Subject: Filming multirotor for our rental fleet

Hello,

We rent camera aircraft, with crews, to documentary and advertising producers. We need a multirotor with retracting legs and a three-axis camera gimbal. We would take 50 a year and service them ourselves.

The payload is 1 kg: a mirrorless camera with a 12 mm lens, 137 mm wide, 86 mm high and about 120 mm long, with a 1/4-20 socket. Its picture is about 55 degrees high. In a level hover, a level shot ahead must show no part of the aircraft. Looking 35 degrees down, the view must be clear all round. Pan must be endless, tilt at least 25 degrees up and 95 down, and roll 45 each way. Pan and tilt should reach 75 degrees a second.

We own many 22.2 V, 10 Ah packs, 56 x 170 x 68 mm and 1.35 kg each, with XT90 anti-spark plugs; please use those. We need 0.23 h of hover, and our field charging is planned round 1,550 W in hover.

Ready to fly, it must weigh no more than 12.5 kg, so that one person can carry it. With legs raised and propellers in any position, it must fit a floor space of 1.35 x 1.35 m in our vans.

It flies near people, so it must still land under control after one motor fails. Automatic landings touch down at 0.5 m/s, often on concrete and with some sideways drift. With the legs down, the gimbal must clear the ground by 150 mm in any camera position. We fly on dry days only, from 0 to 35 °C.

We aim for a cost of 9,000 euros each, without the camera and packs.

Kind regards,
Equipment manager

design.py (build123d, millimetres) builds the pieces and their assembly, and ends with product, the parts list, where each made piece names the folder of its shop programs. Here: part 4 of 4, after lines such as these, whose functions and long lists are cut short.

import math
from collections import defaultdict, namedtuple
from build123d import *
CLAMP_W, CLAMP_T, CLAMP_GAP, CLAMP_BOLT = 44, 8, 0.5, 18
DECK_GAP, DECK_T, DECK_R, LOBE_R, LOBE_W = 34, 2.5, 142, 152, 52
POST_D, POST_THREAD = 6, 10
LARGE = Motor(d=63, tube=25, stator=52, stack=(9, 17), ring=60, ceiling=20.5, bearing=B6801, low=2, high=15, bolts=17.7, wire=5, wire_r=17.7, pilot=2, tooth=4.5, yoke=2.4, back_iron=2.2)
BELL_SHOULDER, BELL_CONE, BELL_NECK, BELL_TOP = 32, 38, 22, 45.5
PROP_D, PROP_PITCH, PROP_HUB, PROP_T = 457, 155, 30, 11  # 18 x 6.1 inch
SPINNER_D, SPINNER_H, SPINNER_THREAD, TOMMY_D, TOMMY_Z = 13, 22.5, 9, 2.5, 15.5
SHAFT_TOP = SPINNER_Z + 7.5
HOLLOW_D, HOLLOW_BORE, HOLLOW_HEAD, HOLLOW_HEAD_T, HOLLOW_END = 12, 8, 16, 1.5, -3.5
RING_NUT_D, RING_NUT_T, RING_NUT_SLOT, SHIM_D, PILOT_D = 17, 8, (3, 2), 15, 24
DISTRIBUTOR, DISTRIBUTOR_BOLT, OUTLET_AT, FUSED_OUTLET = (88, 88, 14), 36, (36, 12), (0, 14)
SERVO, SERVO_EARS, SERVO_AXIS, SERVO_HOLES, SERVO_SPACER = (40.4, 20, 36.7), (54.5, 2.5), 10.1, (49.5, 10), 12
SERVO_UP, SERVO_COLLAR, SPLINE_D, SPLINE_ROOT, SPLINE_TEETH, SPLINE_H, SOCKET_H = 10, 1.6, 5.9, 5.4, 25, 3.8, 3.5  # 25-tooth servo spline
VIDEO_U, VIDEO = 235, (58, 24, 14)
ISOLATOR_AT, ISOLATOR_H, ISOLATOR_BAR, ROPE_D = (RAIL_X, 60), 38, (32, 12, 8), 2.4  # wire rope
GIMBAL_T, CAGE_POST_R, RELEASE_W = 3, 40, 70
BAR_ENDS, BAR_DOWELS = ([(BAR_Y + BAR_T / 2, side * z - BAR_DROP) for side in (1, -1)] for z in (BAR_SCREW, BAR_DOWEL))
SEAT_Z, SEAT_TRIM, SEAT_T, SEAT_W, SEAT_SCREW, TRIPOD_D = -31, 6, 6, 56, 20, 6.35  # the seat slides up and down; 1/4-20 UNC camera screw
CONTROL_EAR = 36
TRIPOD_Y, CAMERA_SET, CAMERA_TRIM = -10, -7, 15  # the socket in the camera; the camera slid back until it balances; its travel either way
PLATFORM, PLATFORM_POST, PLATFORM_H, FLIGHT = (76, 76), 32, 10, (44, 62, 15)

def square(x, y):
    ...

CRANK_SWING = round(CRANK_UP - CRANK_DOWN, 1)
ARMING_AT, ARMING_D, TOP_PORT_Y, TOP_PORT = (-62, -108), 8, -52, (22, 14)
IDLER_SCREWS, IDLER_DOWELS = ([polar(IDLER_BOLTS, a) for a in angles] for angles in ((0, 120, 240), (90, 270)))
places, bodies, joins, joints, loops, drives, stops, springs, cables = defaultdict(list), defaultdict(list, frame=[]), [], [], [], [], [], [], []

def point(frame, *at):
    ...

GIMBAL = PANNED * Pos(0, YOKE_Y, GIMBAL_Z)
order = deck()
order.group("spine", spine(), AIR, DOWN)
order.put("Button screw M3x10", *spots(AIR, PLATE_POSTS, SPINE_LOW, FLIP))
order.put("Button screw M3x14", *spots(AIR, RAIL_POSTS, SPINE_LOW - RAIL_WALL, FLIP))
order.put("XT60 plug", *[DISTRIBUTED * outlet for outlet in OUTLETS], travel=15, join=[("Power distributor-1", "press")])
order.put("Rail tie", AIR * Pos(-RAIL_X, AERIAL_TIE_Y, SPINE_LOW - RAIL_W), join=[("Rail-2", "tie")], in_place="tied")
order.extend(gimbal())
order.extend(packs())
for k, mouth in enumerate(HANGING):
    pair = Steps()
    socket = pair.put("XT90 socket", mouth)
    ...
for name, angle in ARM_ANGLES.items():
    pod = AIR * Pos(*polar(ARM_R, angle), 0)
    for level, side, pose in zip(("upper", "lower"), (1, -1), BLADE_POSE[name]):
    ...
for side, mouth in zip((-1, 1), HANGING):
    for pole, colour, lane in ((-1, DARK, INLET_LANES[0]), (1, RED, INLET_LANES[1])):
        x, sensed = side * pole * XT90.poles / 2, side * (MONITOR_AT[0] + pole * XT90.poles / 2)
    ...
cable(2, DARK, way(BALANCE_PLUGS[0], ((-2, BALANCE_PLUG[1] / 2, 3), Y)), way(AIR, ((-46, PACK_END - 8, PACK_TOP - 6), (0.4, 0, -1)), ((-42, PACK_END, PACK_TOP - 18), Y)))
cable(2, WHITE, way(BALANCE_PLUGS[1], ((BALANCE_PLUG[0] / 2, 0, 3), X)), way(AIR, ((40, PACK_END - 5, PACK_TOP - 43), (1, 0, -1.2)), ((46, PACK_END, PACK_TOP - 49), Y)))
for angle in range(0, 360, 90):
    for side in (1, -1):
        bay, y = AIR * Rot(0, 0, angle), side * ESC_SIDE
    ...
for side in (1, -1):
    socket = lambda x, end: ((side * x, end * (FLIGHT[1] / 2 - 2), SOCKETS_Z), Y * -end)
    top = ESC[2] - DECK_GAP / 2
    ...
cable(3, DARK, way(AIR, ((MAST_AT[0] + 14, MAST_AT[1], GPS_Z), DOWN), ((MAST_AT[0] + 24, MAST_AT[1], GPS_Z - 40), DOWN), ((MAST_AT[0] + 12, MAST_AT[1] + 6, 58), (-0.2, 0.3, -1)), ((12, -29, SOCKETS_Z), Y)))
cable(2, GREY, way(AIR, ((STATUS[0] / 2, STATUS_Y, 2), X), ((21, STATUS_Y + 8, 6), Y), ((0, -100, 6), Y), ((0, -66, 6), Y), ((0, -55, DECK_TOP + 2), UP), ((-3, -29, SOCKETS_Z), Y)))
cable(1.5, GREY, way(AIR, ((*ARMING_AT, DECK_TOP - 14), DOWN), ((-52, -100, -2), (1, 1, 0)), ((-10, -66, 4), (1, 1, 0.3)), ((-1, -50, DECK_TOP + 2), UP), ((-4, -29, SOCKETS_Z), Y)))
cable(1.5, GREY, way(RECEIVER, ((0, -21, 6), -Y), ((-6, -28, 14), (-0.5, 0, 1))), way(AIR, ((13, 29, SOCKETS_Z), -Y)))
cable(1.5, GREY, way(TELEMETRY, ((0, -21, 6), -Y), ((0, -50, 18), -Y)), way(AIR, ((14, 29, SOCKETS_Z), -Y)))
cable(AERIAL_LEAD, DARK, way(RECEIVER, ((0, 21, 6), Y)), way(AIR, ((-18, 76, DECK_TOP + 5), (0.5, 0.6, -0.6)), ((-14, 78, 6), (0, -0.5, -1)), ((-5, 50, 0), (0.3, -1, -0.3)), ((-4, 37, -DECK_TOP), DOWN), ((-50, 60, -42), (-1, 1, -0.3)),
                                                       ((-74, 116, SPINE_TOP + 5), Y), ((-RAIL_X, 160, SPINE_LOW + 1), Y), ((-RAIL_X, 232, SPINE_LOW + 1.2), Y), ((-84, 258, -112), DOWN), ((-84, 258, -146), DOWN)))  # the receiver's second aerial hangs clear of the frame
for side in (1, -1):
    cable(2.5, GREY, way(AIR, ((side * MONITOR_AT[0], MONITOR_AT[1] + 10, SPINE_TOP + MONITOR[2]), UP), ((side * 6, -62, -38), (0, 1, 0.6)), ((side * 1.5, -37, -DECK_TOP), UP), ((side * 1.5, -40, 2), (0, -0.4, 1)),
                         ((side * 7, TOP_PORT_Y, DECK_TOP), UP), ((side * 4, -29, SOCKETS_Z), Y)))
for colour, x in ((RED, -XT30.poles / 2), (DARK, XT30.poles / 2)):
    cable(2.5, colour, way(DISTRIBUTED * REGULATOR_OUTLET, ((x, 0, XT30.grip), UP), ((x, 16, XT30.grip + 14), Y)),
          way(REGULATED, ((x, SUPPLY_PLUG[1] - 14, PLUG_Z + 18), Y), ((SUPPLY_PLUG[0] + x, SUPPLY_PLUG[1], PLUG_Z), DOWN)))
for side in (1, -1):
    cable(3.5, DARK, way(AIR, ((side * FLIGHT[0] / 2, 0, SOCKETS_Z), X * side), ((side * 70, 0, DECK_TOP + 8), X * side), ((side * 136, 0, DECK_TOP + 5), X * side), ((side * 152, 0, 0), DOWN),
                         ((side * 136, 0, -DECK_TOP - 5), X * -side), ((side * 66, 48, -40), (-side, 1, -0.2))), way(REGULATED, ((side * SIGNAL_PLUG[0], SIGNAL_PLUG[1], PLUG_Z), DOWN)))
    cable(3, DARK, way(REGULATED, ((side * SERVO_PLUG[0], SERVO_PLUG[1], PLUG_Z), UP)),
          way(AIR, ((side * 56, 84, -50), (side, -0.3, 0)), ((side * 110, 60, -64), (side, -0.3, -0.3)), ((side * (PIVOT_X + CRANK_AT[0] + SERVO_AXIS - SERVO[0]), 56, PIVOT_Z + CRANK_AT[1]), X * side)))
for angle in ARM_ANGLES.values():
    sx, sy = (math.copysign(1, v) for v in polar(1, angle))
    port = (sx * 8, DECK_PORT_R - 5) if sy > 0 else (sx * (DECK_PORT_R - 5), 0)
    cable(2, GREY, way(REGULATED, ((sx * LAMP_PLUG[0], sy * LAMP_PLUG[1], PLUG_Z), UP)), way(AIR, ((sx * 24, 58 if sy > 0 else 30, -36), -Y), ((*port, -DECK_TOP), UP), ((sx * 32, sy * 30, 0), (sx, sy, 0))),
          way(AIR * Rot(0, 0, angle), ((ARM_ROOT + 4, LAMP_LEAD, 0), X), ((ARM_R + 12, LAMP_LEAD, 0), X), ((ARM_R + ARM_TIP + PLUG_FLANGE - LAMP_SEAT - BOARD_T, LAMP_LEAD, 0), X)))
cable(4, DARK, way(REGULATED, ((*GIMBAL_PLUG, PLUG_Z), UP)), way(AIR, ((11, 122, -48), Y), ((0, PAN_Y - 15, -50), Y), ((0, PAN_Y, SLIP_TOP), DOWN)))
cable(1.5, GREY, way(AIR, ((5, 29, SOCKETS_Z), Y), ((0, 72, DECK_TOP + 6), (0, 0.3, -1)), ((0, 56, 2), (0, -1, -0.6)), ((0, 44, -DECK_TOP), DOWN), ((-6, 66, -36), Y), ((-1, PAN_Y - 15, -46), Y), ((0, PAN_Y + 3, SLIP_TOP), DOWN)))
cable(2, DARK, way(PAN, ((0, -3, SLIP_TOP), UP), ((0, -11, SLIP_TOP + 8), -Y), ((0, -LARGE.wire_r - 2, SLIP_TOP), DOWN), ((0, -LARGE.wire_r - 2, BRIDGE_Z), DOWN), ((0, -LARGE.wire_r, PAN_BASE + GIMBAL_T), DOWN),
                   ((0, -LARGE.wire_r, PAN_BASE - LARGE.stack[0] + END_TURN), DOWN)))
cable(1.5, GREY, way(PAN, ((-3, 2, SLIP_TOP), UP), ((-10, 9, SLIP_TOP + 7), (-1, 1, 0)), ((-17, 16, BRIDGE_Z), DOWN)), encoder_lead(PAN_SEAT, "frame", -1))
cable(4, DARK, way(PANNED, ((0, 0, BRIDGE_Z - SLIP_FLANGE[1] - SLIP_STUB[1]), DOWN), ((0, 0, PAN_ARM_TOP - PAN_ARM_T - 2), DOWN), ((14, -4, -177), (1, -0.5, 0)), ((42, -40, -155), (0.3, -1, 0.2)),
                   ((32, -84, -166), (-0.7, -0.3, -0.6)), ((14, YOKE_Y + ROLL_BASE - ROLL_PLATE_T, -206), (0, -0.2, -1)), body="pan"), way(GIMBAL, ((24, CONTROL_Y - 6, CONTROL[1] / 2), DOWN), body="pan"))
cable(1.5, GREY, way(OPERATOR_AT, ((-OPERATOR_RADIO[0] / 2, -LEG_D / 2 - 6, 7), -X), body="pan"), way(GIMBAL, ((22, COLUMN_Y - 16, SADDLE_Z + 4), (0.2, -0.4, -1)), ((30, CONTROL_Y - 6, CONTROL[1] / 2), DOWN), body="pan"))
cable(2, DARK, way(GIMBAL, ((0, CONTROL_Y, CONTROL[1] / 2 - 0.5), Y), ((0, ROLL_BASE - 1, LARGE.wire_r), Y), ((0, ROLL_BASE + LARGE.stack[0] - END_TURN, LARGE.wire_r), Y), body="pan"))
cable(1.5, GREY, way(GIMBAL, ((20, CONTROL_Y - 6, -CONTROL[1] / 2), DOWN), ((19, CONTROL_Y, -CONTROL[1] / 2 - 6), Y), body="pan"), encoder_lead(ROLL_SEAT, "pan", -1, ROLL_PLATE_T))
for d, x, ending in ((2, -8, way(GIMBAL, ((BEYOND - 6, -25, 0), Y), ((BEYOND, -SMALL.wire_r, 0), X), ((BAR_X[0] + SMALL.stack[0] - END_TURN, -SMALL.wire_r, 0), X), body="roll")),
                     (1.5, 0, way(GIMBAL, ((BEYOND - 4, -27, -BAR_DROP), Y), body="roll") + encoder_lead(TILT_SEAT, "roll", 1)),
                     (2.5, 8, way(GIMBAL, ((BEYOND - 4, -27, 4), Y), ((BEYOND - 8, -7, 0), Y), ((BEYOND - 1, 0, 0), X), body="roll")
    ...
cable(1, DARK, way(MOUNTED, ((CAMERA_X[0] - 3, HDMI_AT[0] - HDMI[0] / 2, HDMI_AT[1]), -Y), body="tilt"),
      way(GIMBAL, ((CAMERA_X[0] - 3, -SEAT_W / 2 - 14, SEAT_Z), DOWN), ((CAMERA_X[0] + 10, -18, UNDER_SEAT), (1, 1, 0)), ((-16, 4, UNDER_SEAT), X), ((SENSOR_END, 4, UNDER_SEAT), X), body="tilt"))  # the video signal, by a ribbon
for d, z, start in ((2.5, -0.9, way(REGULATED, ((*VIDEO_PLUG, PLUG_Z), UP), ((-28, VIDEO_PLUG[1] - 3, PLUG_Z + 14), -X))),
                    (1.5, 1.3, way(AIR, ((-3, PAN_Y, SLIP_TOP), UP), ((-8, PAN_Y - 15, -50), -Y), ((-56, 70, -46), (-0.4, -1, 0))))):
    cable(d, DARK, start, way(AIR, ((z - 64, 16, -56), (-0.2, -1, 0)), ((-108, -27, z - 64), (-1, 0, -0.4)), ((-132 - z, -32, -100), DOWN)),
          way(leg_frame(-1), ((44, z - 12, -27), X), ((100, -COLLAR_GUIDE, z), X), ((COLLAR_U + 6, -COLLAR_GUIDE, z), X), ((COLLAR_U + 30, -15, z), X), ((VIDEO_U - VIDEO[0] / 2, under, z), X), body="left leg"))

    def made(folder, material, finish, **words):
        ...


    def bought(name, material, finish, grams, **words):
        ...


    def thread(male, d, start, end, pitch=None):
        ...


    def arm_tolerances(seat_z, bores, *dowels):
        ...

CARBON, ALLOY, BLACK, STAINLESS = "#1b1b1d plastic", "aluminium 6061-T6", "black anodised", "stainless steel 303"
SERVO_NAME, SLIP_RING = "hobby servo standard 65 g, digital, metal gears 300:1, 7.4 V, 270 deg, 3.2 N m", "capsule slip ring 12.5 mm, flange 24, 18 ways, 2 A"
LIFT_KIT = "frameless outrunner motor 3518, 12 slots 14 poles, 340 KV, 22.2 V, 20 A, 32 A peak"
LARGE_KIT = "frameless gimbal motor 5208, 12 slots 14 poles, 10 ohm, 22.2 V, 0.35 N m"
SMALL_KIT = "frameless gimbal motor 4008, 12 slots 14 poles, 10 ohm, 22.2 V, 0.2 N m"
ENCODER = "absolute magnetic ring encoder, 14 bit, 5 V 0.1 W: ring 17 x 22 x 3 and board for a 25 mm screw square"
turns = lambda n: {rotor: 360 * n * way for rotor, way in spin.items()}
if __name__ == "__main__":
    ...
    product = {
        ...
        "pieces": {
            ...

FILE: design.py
            "Column": made("column", ALLOY, BLACK),
            "Motor arm": made("motor_arm", ALLOY, BLACK),
            "Idler arm": made("idler_arm", ALLOY, BLACK),
            "Driven side": made("driven_side", ALLOY, BLACK),
            "Idler side": made("idler_side", ALLOY, BLACK),
            "Cage post": made("cage_post", ALLOY, "aluminium"),
            "Deck post": made("deck_post", ALLOY, BLACK),
            "Spine post": made("spine_post", ALLOY, BLACK),
            "Clamp cap": made("clamp_cap", ALLOY, BLACK),
            "Root cap": made("root_cap", ALLOY, BLACK),
            "Roll plate": made("roll_plate", ALLOY, BLACK),
            "Rail": made("rail", ALLOY, BLACK),
            "Slip ring bridge": made("slip_ring_bridge", ALLOY, BLACK),
            "Clamp base": made("clamp_base", ALLOY, BLACK, threads=[thread(False, 3, (x, CLAMP_GAP / 2, 0), (x, DECK_GAP / 2, 0)) for x in (CLAMP_BOLT, -CLAMP_BOLT)]),
            "Lift motor base": made("lift_motor_base", ALLOY, BLACK),
            "Lift motor bell": made("lift_motor_bell", ALLOY, BLACK),
            "Large motor base": made("large_motor_base", ALLOY, BLACK),
            "Large motor bell": made("large_motor_bell", ALLOY, BLACK),
            "Small motor base": made("small_motor_base", ALLOY, BLACK),
            "Small motor bell": made("small_motor_bell", ALLOY, BLACK),
            "Motor hub": made("motor_hub", ALLOY, BLACK),
            "Cheek": made("cheek", ALLOY, BLACK),
            "Retract block": made("retract_block", ALLOY, BLACK),
            "Leg holder": made("leg_holder", ALLOY, BLACK),
            "Crank": made("crank", ALLOY, BLACK),
            "Idler crank": made("idler_crank", ALLOY, BLACK),
            "Link": made("link", ALLOY, BLACK),
            "Pan arm": made("pan_arm", ALLOY, BLACK),
            "Saddle": made("saddle", ALLOY, BLACK),
            "Crossbar": made("crossbar", ALLOY, BLACK),
            "Idler housing": made("idler_housing", ALLOY, BLACK),
            "Camera seat": made("camera_seat", ALLOY, BLACK),
            "Mast foot": made("mast_foot", ALLOY, BLACK),
            "Mast seat": made("mast_seat", ALLOY, BLACK),
            "Spinner nut": made("spinner_nut", ALLOY, BLACK, threads=[thread(False, 6, (0, 0, 0), (0, 0, SPINNER_THREAD))]),
            "Left-hand spinner nut": made("left_hand_spinner_nut", ALLOY, BLACK, threads=[thread(False, 6, (0, 0, 0), (0, 0, SPINNER_THREAD))]),
            "Thumb nut": made("thumb_nut", ALLOY, BLACK, threads=[thread(False, 3, (0, 0, 0), (0, 0, POST_THREAD))]),
            "Ring nut": made("ring_nut", ALLOY, BLACK, threads=[thread(False, 12, (0, 0, 0), (0, 0, RING_NUT_T))]),
            "Bearing spacer": made("bearing_spacer", ALLOY, "aluminium"),
            "Pan spindle": made("pan_spindle", ALLOY, BLACK),
            "Lift motor shaft": made("lift_motor_shaft", STAINLESS, "steel", threads=[thread(True, 6, (0, 0, BELL_TOP + PROP_T), (0, 0, SHAFT_TOP))]),
            "Left-hand motor shaft": made("left_hand_motor_shaft", STAINLESS, "steel", threads=[thread(True, 6, (0, 0, BELL_TOP + PROP_T), (0, 0, SHAFT_TOP))]),
            "Hollow shaft": made("hollow_shaft", STAINLESS, "steel", threads=[thread(True, 12, (0, 0, HOLLOW_END), (0, 0, LARGE.low))]),
            "Pivot pin": made("pivot_pin", STAINLESS, "steel"),
            "Idler stub": made("idler_stub", STAINLESS, "steel"),
            "Battery pad": made("battery_pad", "foam", "black rubber"),
            "Controller pad": made("controller_pad", "foam", "black rubber"),
            "Tip plug": made("tip_plug", "PA12", "black plastic"),
            "Root bush": made("root_bush", "PA12", "black plastic"),
            "T-joint": made("t_joint", "PA12", "black plastic"),
            "Spring collar": made("spring_collar", "PA12", "black plastic"),
            "Inlet bracket": made("inlet_bracket", "PA12", "black plastic"),
            "Green lens": made("lens", "acrylic", "#7dff9b plastic"),
            "Red lens": made("lens", "acrylic", "#b3201a plastic"),
            "Lamp board": made("lamp_board", "FR4", "green plastic"),
            "Regulator board": made("regulator_board", "FR4", "green plastic"),
            "Lift motor stator": bought(LIFT_KIT, "electrical steel and copper", "copper", 92),
            "Lift motor magnet ring": bought(LIFT_KIT, "steel and NdFeB", "steel", 34),
            "Large motor stator": bought(LARGE_KIT, "electrical steel and copper", "copper", 72),
            "Large motor magnet ring": bought(LARGE_KIT, "steel and NdFeB", "steel", 30),
            "Small motor stator": bought(SMALL_KIT, "electrical steel and copper", "copper", 36),
            "Small motor magnet ring": bought(SMALL_KIT, "steel and NdFeB", "steel", 16),
            "Bearing 686 outer": {"bought": "BEARING 686"},
            "Bearing 686 inner": {"bought": "BEARING 686"},
            "Bearing 6801 outer": {"bought": "BEARING 6801"},
            "Bearing 6801 inner": {"bought": "BEARING 6801"},
            "Bearing 626 outer": {"bought": "BEARING 626"},
            "Bearing 626 inner": {"bought": "BEARING 626"},
            "Propeller CCW": bought("carbon propeller 18 x 6.1, anticlockwise, 6 mm bore", "carbon fibre", CARBON, 36),
            "Propeller CW": bought("carbon propeller 18 x 6.1, clockwise, 6 mm bore", "carbon fibre", CARBON, 36),
            "Speed controller": bought("brushless speed controller 6S 22.2 V 40 A, 60 A peak, supply current limited to 22 A, with heat sink and keyed phase socket", "aluminium and FR4", "dark grey plastic", 38),
            "Battery pack": bought("lithium polymer battery pack 6S 22.2 V 10 Ah 25C, with protection board and thermistor", "lithium polymer cells", "#6f9bd8 plastic", 1350),
            "Battery strap": bought("hook-and-loop battery strap 20 x 300", "fabric", "black fabric", 7, flexible=True),
            "Balance plug": bought("JST-XH 7-way balance plug in a stick-on keeper", "PA6", "white plastic", 1),
            "XT90 socket": bought("XT90 connector, aircraft side, 90 A", "PA6 and brass", "#f2b705 plastic", 7),
            "XT90 plug": bought("XT90-S anti-spark connector, battery side, 90 A", "PA6 and brass", "#f2b705 plastic", 9),
            "XT90 sheath": bought("XT90 cable sheath", "PA6", "black plastic", 1.5),
            "XT60 plug": bought("XT60 connector, on a speed controller's leads, 30 A", "PA6 and brass", "#f2b705 plastic", 4),
            "XT30 plug": bought("XT30 connector, on the regulator board's leads, 15 A", "PA6 and brass", "#f2b705 plastic", 1),
            "Phase plug": bought("keyed three-pole motor plug with click-in 3.5 mm contacts, 60 A", "PA6 and brass", "black plastic", 4),
            "Power distributor": bought("cased power distribution board 22.2 V 200 A: two bolted inlets, eight XT60 outlets, one XT30 outlet with a 10 A fuse", "FR4, copper and PC", "black plastic", 115,
                                        threads=[thread(False, 3, (*at, 0), (*at, 8)) for at in square(DISTRIBUTOR_BOLT, DISTRIBUTOR_BOLT)]),
            "Flight controller": bought("flight controller 5 V 2.5 W, two inertial units, barometer, 14 outputs", "aluminium and FR4", "dark grey plastic", 60),
            "Power monitor": bought("in-line battery monitor 22.2 V, Hall sensor 150 A, with a fused 5 V 3 A supply", "aluminium and FR4", "dark grey plastic", 26),
            "Control receiver": bought("2.4 GHz control receiver 5 V 0.3 W with whip aerial", "ABS and FR4", "black plastic", 15),
            "Telemetry radio": bought("868 MHz telemetry radio 5 V 0.5 W with aerial", "ABS and FR4", "black plastic", 18),
            "Satellite receiver": bought("satellite receiver and compass 5 V 0.3 W, 50 mm disc", "ABS and FR4", "dark grey plastic", 28),
            "Status lamp": bought("status LED module 5 V 1 W", "PC", "#e9e2e0 plastic", 12),
            "Arming switch": bought("arming button with M8 x 0.75 bush, 5 V 50 mA", "PA6 and brass", "red plastic", 3, threads=[thread(True, ARMING_D, (0, 0, 0), (0, 0, -8), 0.75)]),
            "Switch nut": bought("panel nut M8 x 0.75", "brass", "brass", 0.6, threads=[thread(False, ARMING_D, (0, 0, 0), (0, 0, 2), 0.75)]),
            "Pack fuse": bought("bolt-down MIDI fuse 100 A 32 V in an insulating holder", "PA6 and copper", "black plastic", 30),
            "Video transmitter": bought("5.8 GHz video transmitter 12 V 3 W with SMA socket", "aluminium and FR4", "dark grey plastic", 32, threads=[thread(True, 6.35, (VIDEO[0] / 2 + 1, 0, 0), (VIDEO[0] / 2 + 7, 0, 0), 0.706)]),
            "Cloverleaf aerial": bought("5.8 GHz cloverleaf aerial with SMA elbow", "brass and copper", "#4a3a28 paint", 10, threads=[thread(False, 6.35, (0, 0, 0), (6, 0, 0), 0.706)]),
            "Servo case": bought(SERVO_NAME, "PA6-GF30", "black plastic", 63.8),
            "Servo output": bought(SERVO_NAME, "steel", "steel", 1.2, threads=[thread(False, 3, (0, 0, SERVO_UP + SERVO_COLLAR + SPLINE_H), (0, 0, SERVO_UP + SERVO_COLLAR + SPLINE_H - 6))]),
            "Leg spring": bought("extension spring 0.8 x 6.4, 64 coils, free length 105, 0.32 N/mm, with eyes", "stainless spring steel 301", "steel", 7, flexible=True),
            "Skid cap": bought("push-on rubber ferrule, domed, for tube 22, outside 28", "rubber", "black rubber", 10),
            "Pivot bush": bought("flanged plain bush 6 x 8 x 6, flange 12, plastic", "filled PA6", "dark grey plastic", 0.3),
            "Crank bush": bought("flanged plain bush 10 x 12 x 4, flange 18, plastic", "filled PA6", "dark grey plastic", 0.4),
            "Link bush": bought("plain bush 6 x 8 x 10, plastic", "filled PA6", "dark grey plastic", 0.3),
            "Link pin": bought("hardened dowel pin 6 m6 x 20, steel, ISO 8734", "hardened steel", "steel", 4.4),
            "Crank pin": bought("hardened dowel pin 6 m6 x 30, steel, ISO 8734", "hardened steel", "steel", 6.6),
            "Isolator": bought("wire-rope isolator 32 x 38, 2.4 mm rope, M4, 50 N", "stainless steel and aluminium", "dark grey paint", 28, threads=[thread(False, 4, (0, 0, z), (0, 0, z + ISOLATOR_BAR[2])) for z in (0, ISOLATOR_H - ISOLATOR_BAR[2])]),
            "Slip ring case": bought(SLIP_RING, "ABS", "black plastic", 8),
            "Slip ring rotor": bought(SLIP_RING, "ABS and brass", "black plastic", 3),
            "Drive sleeve": bought("silicone tube 5 x 8, 14 long", "silicone", "white rubber", 0.5),
            "Cable liner": bought("silicone tube 5 x 8, 40 long", "silicone", "white rubber", 1.4),
            "Encoder ring": bought(ENCODER, "bonded ferrite", "dark grey plastic", 1.7),
            "Encoder board": bought(ENCODER, "FR4", "black plastic", 2),
            "Operator receiver": bought("2.4 GHz receiver for the camera's operator, 5 V 0.3 W, with aerial", "ABS and FR4", "black plastic", 9),
            "Gimbal controller": bought("three-axis brushless gimbal controller 22.2 V, 3 x 1.5 A, three encoder inputs, cased", "ABS and FR4", "black plastic", 42, threads=[thread(False, 3, (x, 0, 0), (x, 0, 7)) for x in (CONTROL_EAR, -CONTROL_EAR)]),
            "Inertial sensor": bought("camera inertial sensor and video converter 5 V 0.5 W, cased", "ABS and FR4", "black plastic", 18),
            "Camera": bought("mirrorless camera with 12 mm lens", "magnesium and glass", "#202022 plastic", 850, threads=[thread(False, TRIPOD_D, (0, TRIPOD_Y, 0), (0, TRIPOD_Y, 6), 1.27)]),
            "HDMI plug": bought("micro HDMI plug, angled, of a ribbon lead", "ABS and brass", "black plastic", 1.5),
            "Camera screw": bought("camera screw 1/4-20 UNC, slotted", "stainless steel 304", "steel", 8, threads=[thread(True, TRIPOD_D, (0, 0, 0), (0, 0, -SEAT_T - 4.5), 1.27)]),
            "Nose sleeve": bought("adhesive-lined heat-shrink sleeve 32 mm", "polyolefin", "#f07818 plastic", 1.5),
            "Controller tie": bought("cable tie 3.6 x 200, nylon, 180 N", "PA6", "black plastic", 0.8, flexible=True),
            "Leg tie": bought("cable tie 3.6 x 200, nylon, 180 N", "PA6", "black plastic", 0.8, flexible=True),
            "Column tie": bought("cable tie 3.6 x 200, nylon, 180 N", "PA6", "black plastic", 0.8, flexible=True),
            "Rail tie": bought("cable tie 3.6 x 200, nylon, 180 N", "PA6", "black plastic", 0.8, flexible=True),
            "Top grommet": bought("oval rubber grommet for a hole 22 x 14, sheet 2.5", "rubber", "black rubber", 0.7, flexible=True),
            "Port grommet": bought("oval rubber grommet for a hole 36 x 18, sheet 2.5", "rubber", "black rubber", 1, flexible=True),
            "Arm grommet": bought("rubber grommet for a hole 10, bore 7, sheet 1", "rubber", "black rubber", 0.3, flexible=True),
            "Phase bush": bought("insulating cable bush 6 x 7 x 7.5, nylon", "PA6", "white plastic", 0.1),
            "Wave washer": bought("three-turn wave spring washer 6.4 x 9 x 0.3, crest to crest, 2.5 waves a turn, free height 1.8, 44 N at 1.2", "spring steel", "steel", 0.2),
            "Lead bush": bought("insulating cable bush 4 x 5 x 8, nylon", "PA6", "white plastic", 0.1),
            "Long lead bush": bought("insulating cable bush 4 x 5 x 10, nylon", "PA6", "white plastic", 0.1),
            "Shim ring": bought("shim ring 12 x 15 x 0.5", "steel", "steel", 0.2),
            "Servo spacer": bought("aluminium round spacer M3 x 12, threaded, outside 6", "aluminium", "aluminium", 0.7, threads=[thread(False, 3, (0, 0, 0), (0, 0, SERVO_SPACER))]),
            "Bridge spacer": bought("aluminium round spacer M3 x 12, plain, outside 6", "aluminium", "aluminium", 0.7),
            "Board spacer": bought("aluminium round spacer M3 x 6, plain, outside 6", "aluminium", "aluminium", 0.3),
            "Threaded spacer M3x10": bought("aluminium round spacer M3 x 10, threaded, outside 6", "aluminium", "aluminium", 0.6, threads=[thread(False, 3, (0, 0, 0), (0, 0, PLATFORM_H))]),
            "Stud M3x35": bought("stud M3 x 35 with a nylon locking patch at each end", "stainless steel 304", "steel", 1.6, threads=[thread(True, 3, (0, 0, 0), (0, 0, -35))]),
            "Cross pin": {"bought": "ISO2338 3x30"},
            "Roll stop pin": {"bought": "ISO2338 4x40"},
            "Dowel": {"bought": "ISO2338 3x8"},
            "E-clip": {"bought": "DIN6799 4"},
            "Washer M3": {"bought": "ISO7089 M3", "finish": "blackened steel"},
            "Washer M4": {"bought": "ISO7089 M4", "finish": "blackened steel"},
            "Washer M5": {"bought": "ISO7089 M5", "finish": "blackened steel"},
            "Washer M6": {"bought": "ISO7089 M6", "finish": "blackened steel"},
            "Lock nut M3": {"bought": "ISO10511 M3", "finish": "blackened steel"},
            "Lock nut M4": {"bought": "ISO10511 M4", "finish": "blackened steel"},
            "Countersunk screw M3x8": {"bought": "ISO10642 M3x8", "finish": "blackened steel"},
            "Grub screw M3x8": {"bought": "ISO4026 M3x8"},
            "Button screw M3x6": {"bought": "ISO7380 M3x6", "finish": "blackened steel"},
            "Button screw M3x8": {"bought": "ISO7380 M3x8", "finish": "blackened steel"},
            "Button screw M3x10": {"bought": "ISO7380 M3x10", "finish": "blackened steel"},
            "Button screw M3x12": {"bought": "ISO7380 M3x12", "finish": "blackened steel"},
            "Button screw M3x14": {"bought": "ISO7380 M3x14", "finish": "blackened steel"},
            "Button screw M3x16": {"bought": "ISO7380 M3x16", "finish": "blackened steel"},
            "Button screw M3x18": {"bought": "ISO7380 M3x18", "finish": "blackened steel"},
            "Button screw M3x25": {"bought": "ISO7380 M3x25", "finish": "blackened steel"},
            "Button screw M3x35": {"bought": "ISO7380 M3x35", "finish": "blackened steel"},
            "Button screw M4x8": {"bought": "ISO7380 M4x8", "finish": "blackened steel"},
            "Button screw M4x10": {"bought": "ISO7380 M4x10", "finish": "blackened steel"},
            "Button screw M4x16": {"bought": "ISO7380 M4x16", "finish": "blackened steel"},
            "Cap screw M2.5x5": {"bought": "ISO4762 M2.5x5", "finish": "blackened steel"},
            "Cap screw M3x16": {"bought": "ISO4762 M3x16", "finish": "blackened steel"},
            "Cap screw M3x20": {"bought": "ISO4762 M3x20", "finish": "blackened steel"},
            "Cap screw M3x25": {"bought": "ISO4762 M3x25", "finish": "blackened steel"},
            "Cap screw M5x25": {"bought": "ISO4762 M5x25", "finish": "blackened steel"},
        },
        "bodies": dict(bodies),
        "joins": joins,
        "joints": joints,
        "loops": loops,
        "stops": stops,
        "springs": springs,
        "tolerances": {"Motor arm": arm_tolerances(GIMBAL_T, [(0, 0), BAR_DOWELS[0]], BAR_DOWELS),
                       "Idler arm": arm_tolerances(0, [BAR_DOWELS[0], IDLER_DOWELS[0]], BAR_DOWELS, IDLER_DOWELS)},
        "drives": drives,
        "tools": [{"on": "Camera seat-1", "at": point(GIMBAL, 0, 0, 0), "payload_kg": 1}],
        "balances": True,
        "stands": False,

        #   22.2 V, 70 A in hover, 180 A at the most: two 6S 10 Ah packs, each by 8 AWG leads, an XT90 pair, a 100 A fuse and an in-line monitor to the cased distributor.
        #     Eight speed controllers (XT60, 14 AWG), each with a keyed plug and three 16 AWG leads through the arm to its motor, 32 A peak.
        #     Each controller limits what it draws to 22 A: 8 x 22 + 4 = 180 A, 90 A a plug. The motor gets its 32 A (0.9 N m) up to 4200 rpm, and 0.66 N m at 6000, where the propeller takes 0.6.
        #     The flight controller reads both monitors, and throttles back before either passes 90 A; if one path opens, the other carries a hover and the landing.
        #   5 V, 2 x 3 A: each monitor has its own fused supply, and either alone feeds the flight controller, and through it receiver and compass, radios, status lamp and arming switch.
        #   22.2 V, 4 A: the distributor's XT30 outlet, fused there with 10 A, by 16 AWG leads to the regulator board.
        #   7.4 V, 2 x 3 A: a converter for each retract servo on the regulator board (22.2 V in, 7 A fuse); their signals come from the flight controller.
        #   12 V, 3 A: third converter; four lamp boards, 20 mA each, and the video transmitter, 0.25 A.
        #   22.2 V, 2 A: 3 A fuse on the regulator board, two ways of the slip ring for each pole, to the gimbal controller. That drives the pan motor (three ways, back up),
        #     the roll and tilt motors, and reads the inertial sensor, the operator's receiver and an absolute encoder on each axis (pan's by four ways).
        #     Two ways bring its commands from the flight controller; two take the video signal, from the converter under the seat, to the video transmitter.
        #   Stopping: the arming switch and the transmitter's motor cut stop the rotors through the flight controller; pulling both XT90 plugs isolates everything. There are no brakes.
        # Leads that run together are drawn as one cable of the bundle's diameter
        "cables": cables,
        "order": order,
        "show": [
            {"move": {**turns(3), "pan": -45, "tilt": -35}, "seconds": 1.4, "steady": True},
            {"move": {**turns(6), "pan": 50, "roll": 20, "tilt": -85}, "seconds": 1.4, "steady": True},
            {"move": {**turns(9), "pan": 0, "roll": 0, "tilt": 0, "left crank": CRANK_SWING, "right crank": CRANK_SWING}, "seconds": 1.8, "steady": True},
            {"move": {**turns(12), "left crank": 0, "right crank": 0}, "seconds": 1.6, "steady": True},
        ],
        "spec": {"grams": 10200, "volts": 22.2, "watts": 1550, "run_hours": 0.23, "mates": [["Camera screw-1", "1/4-20"]]},
    }
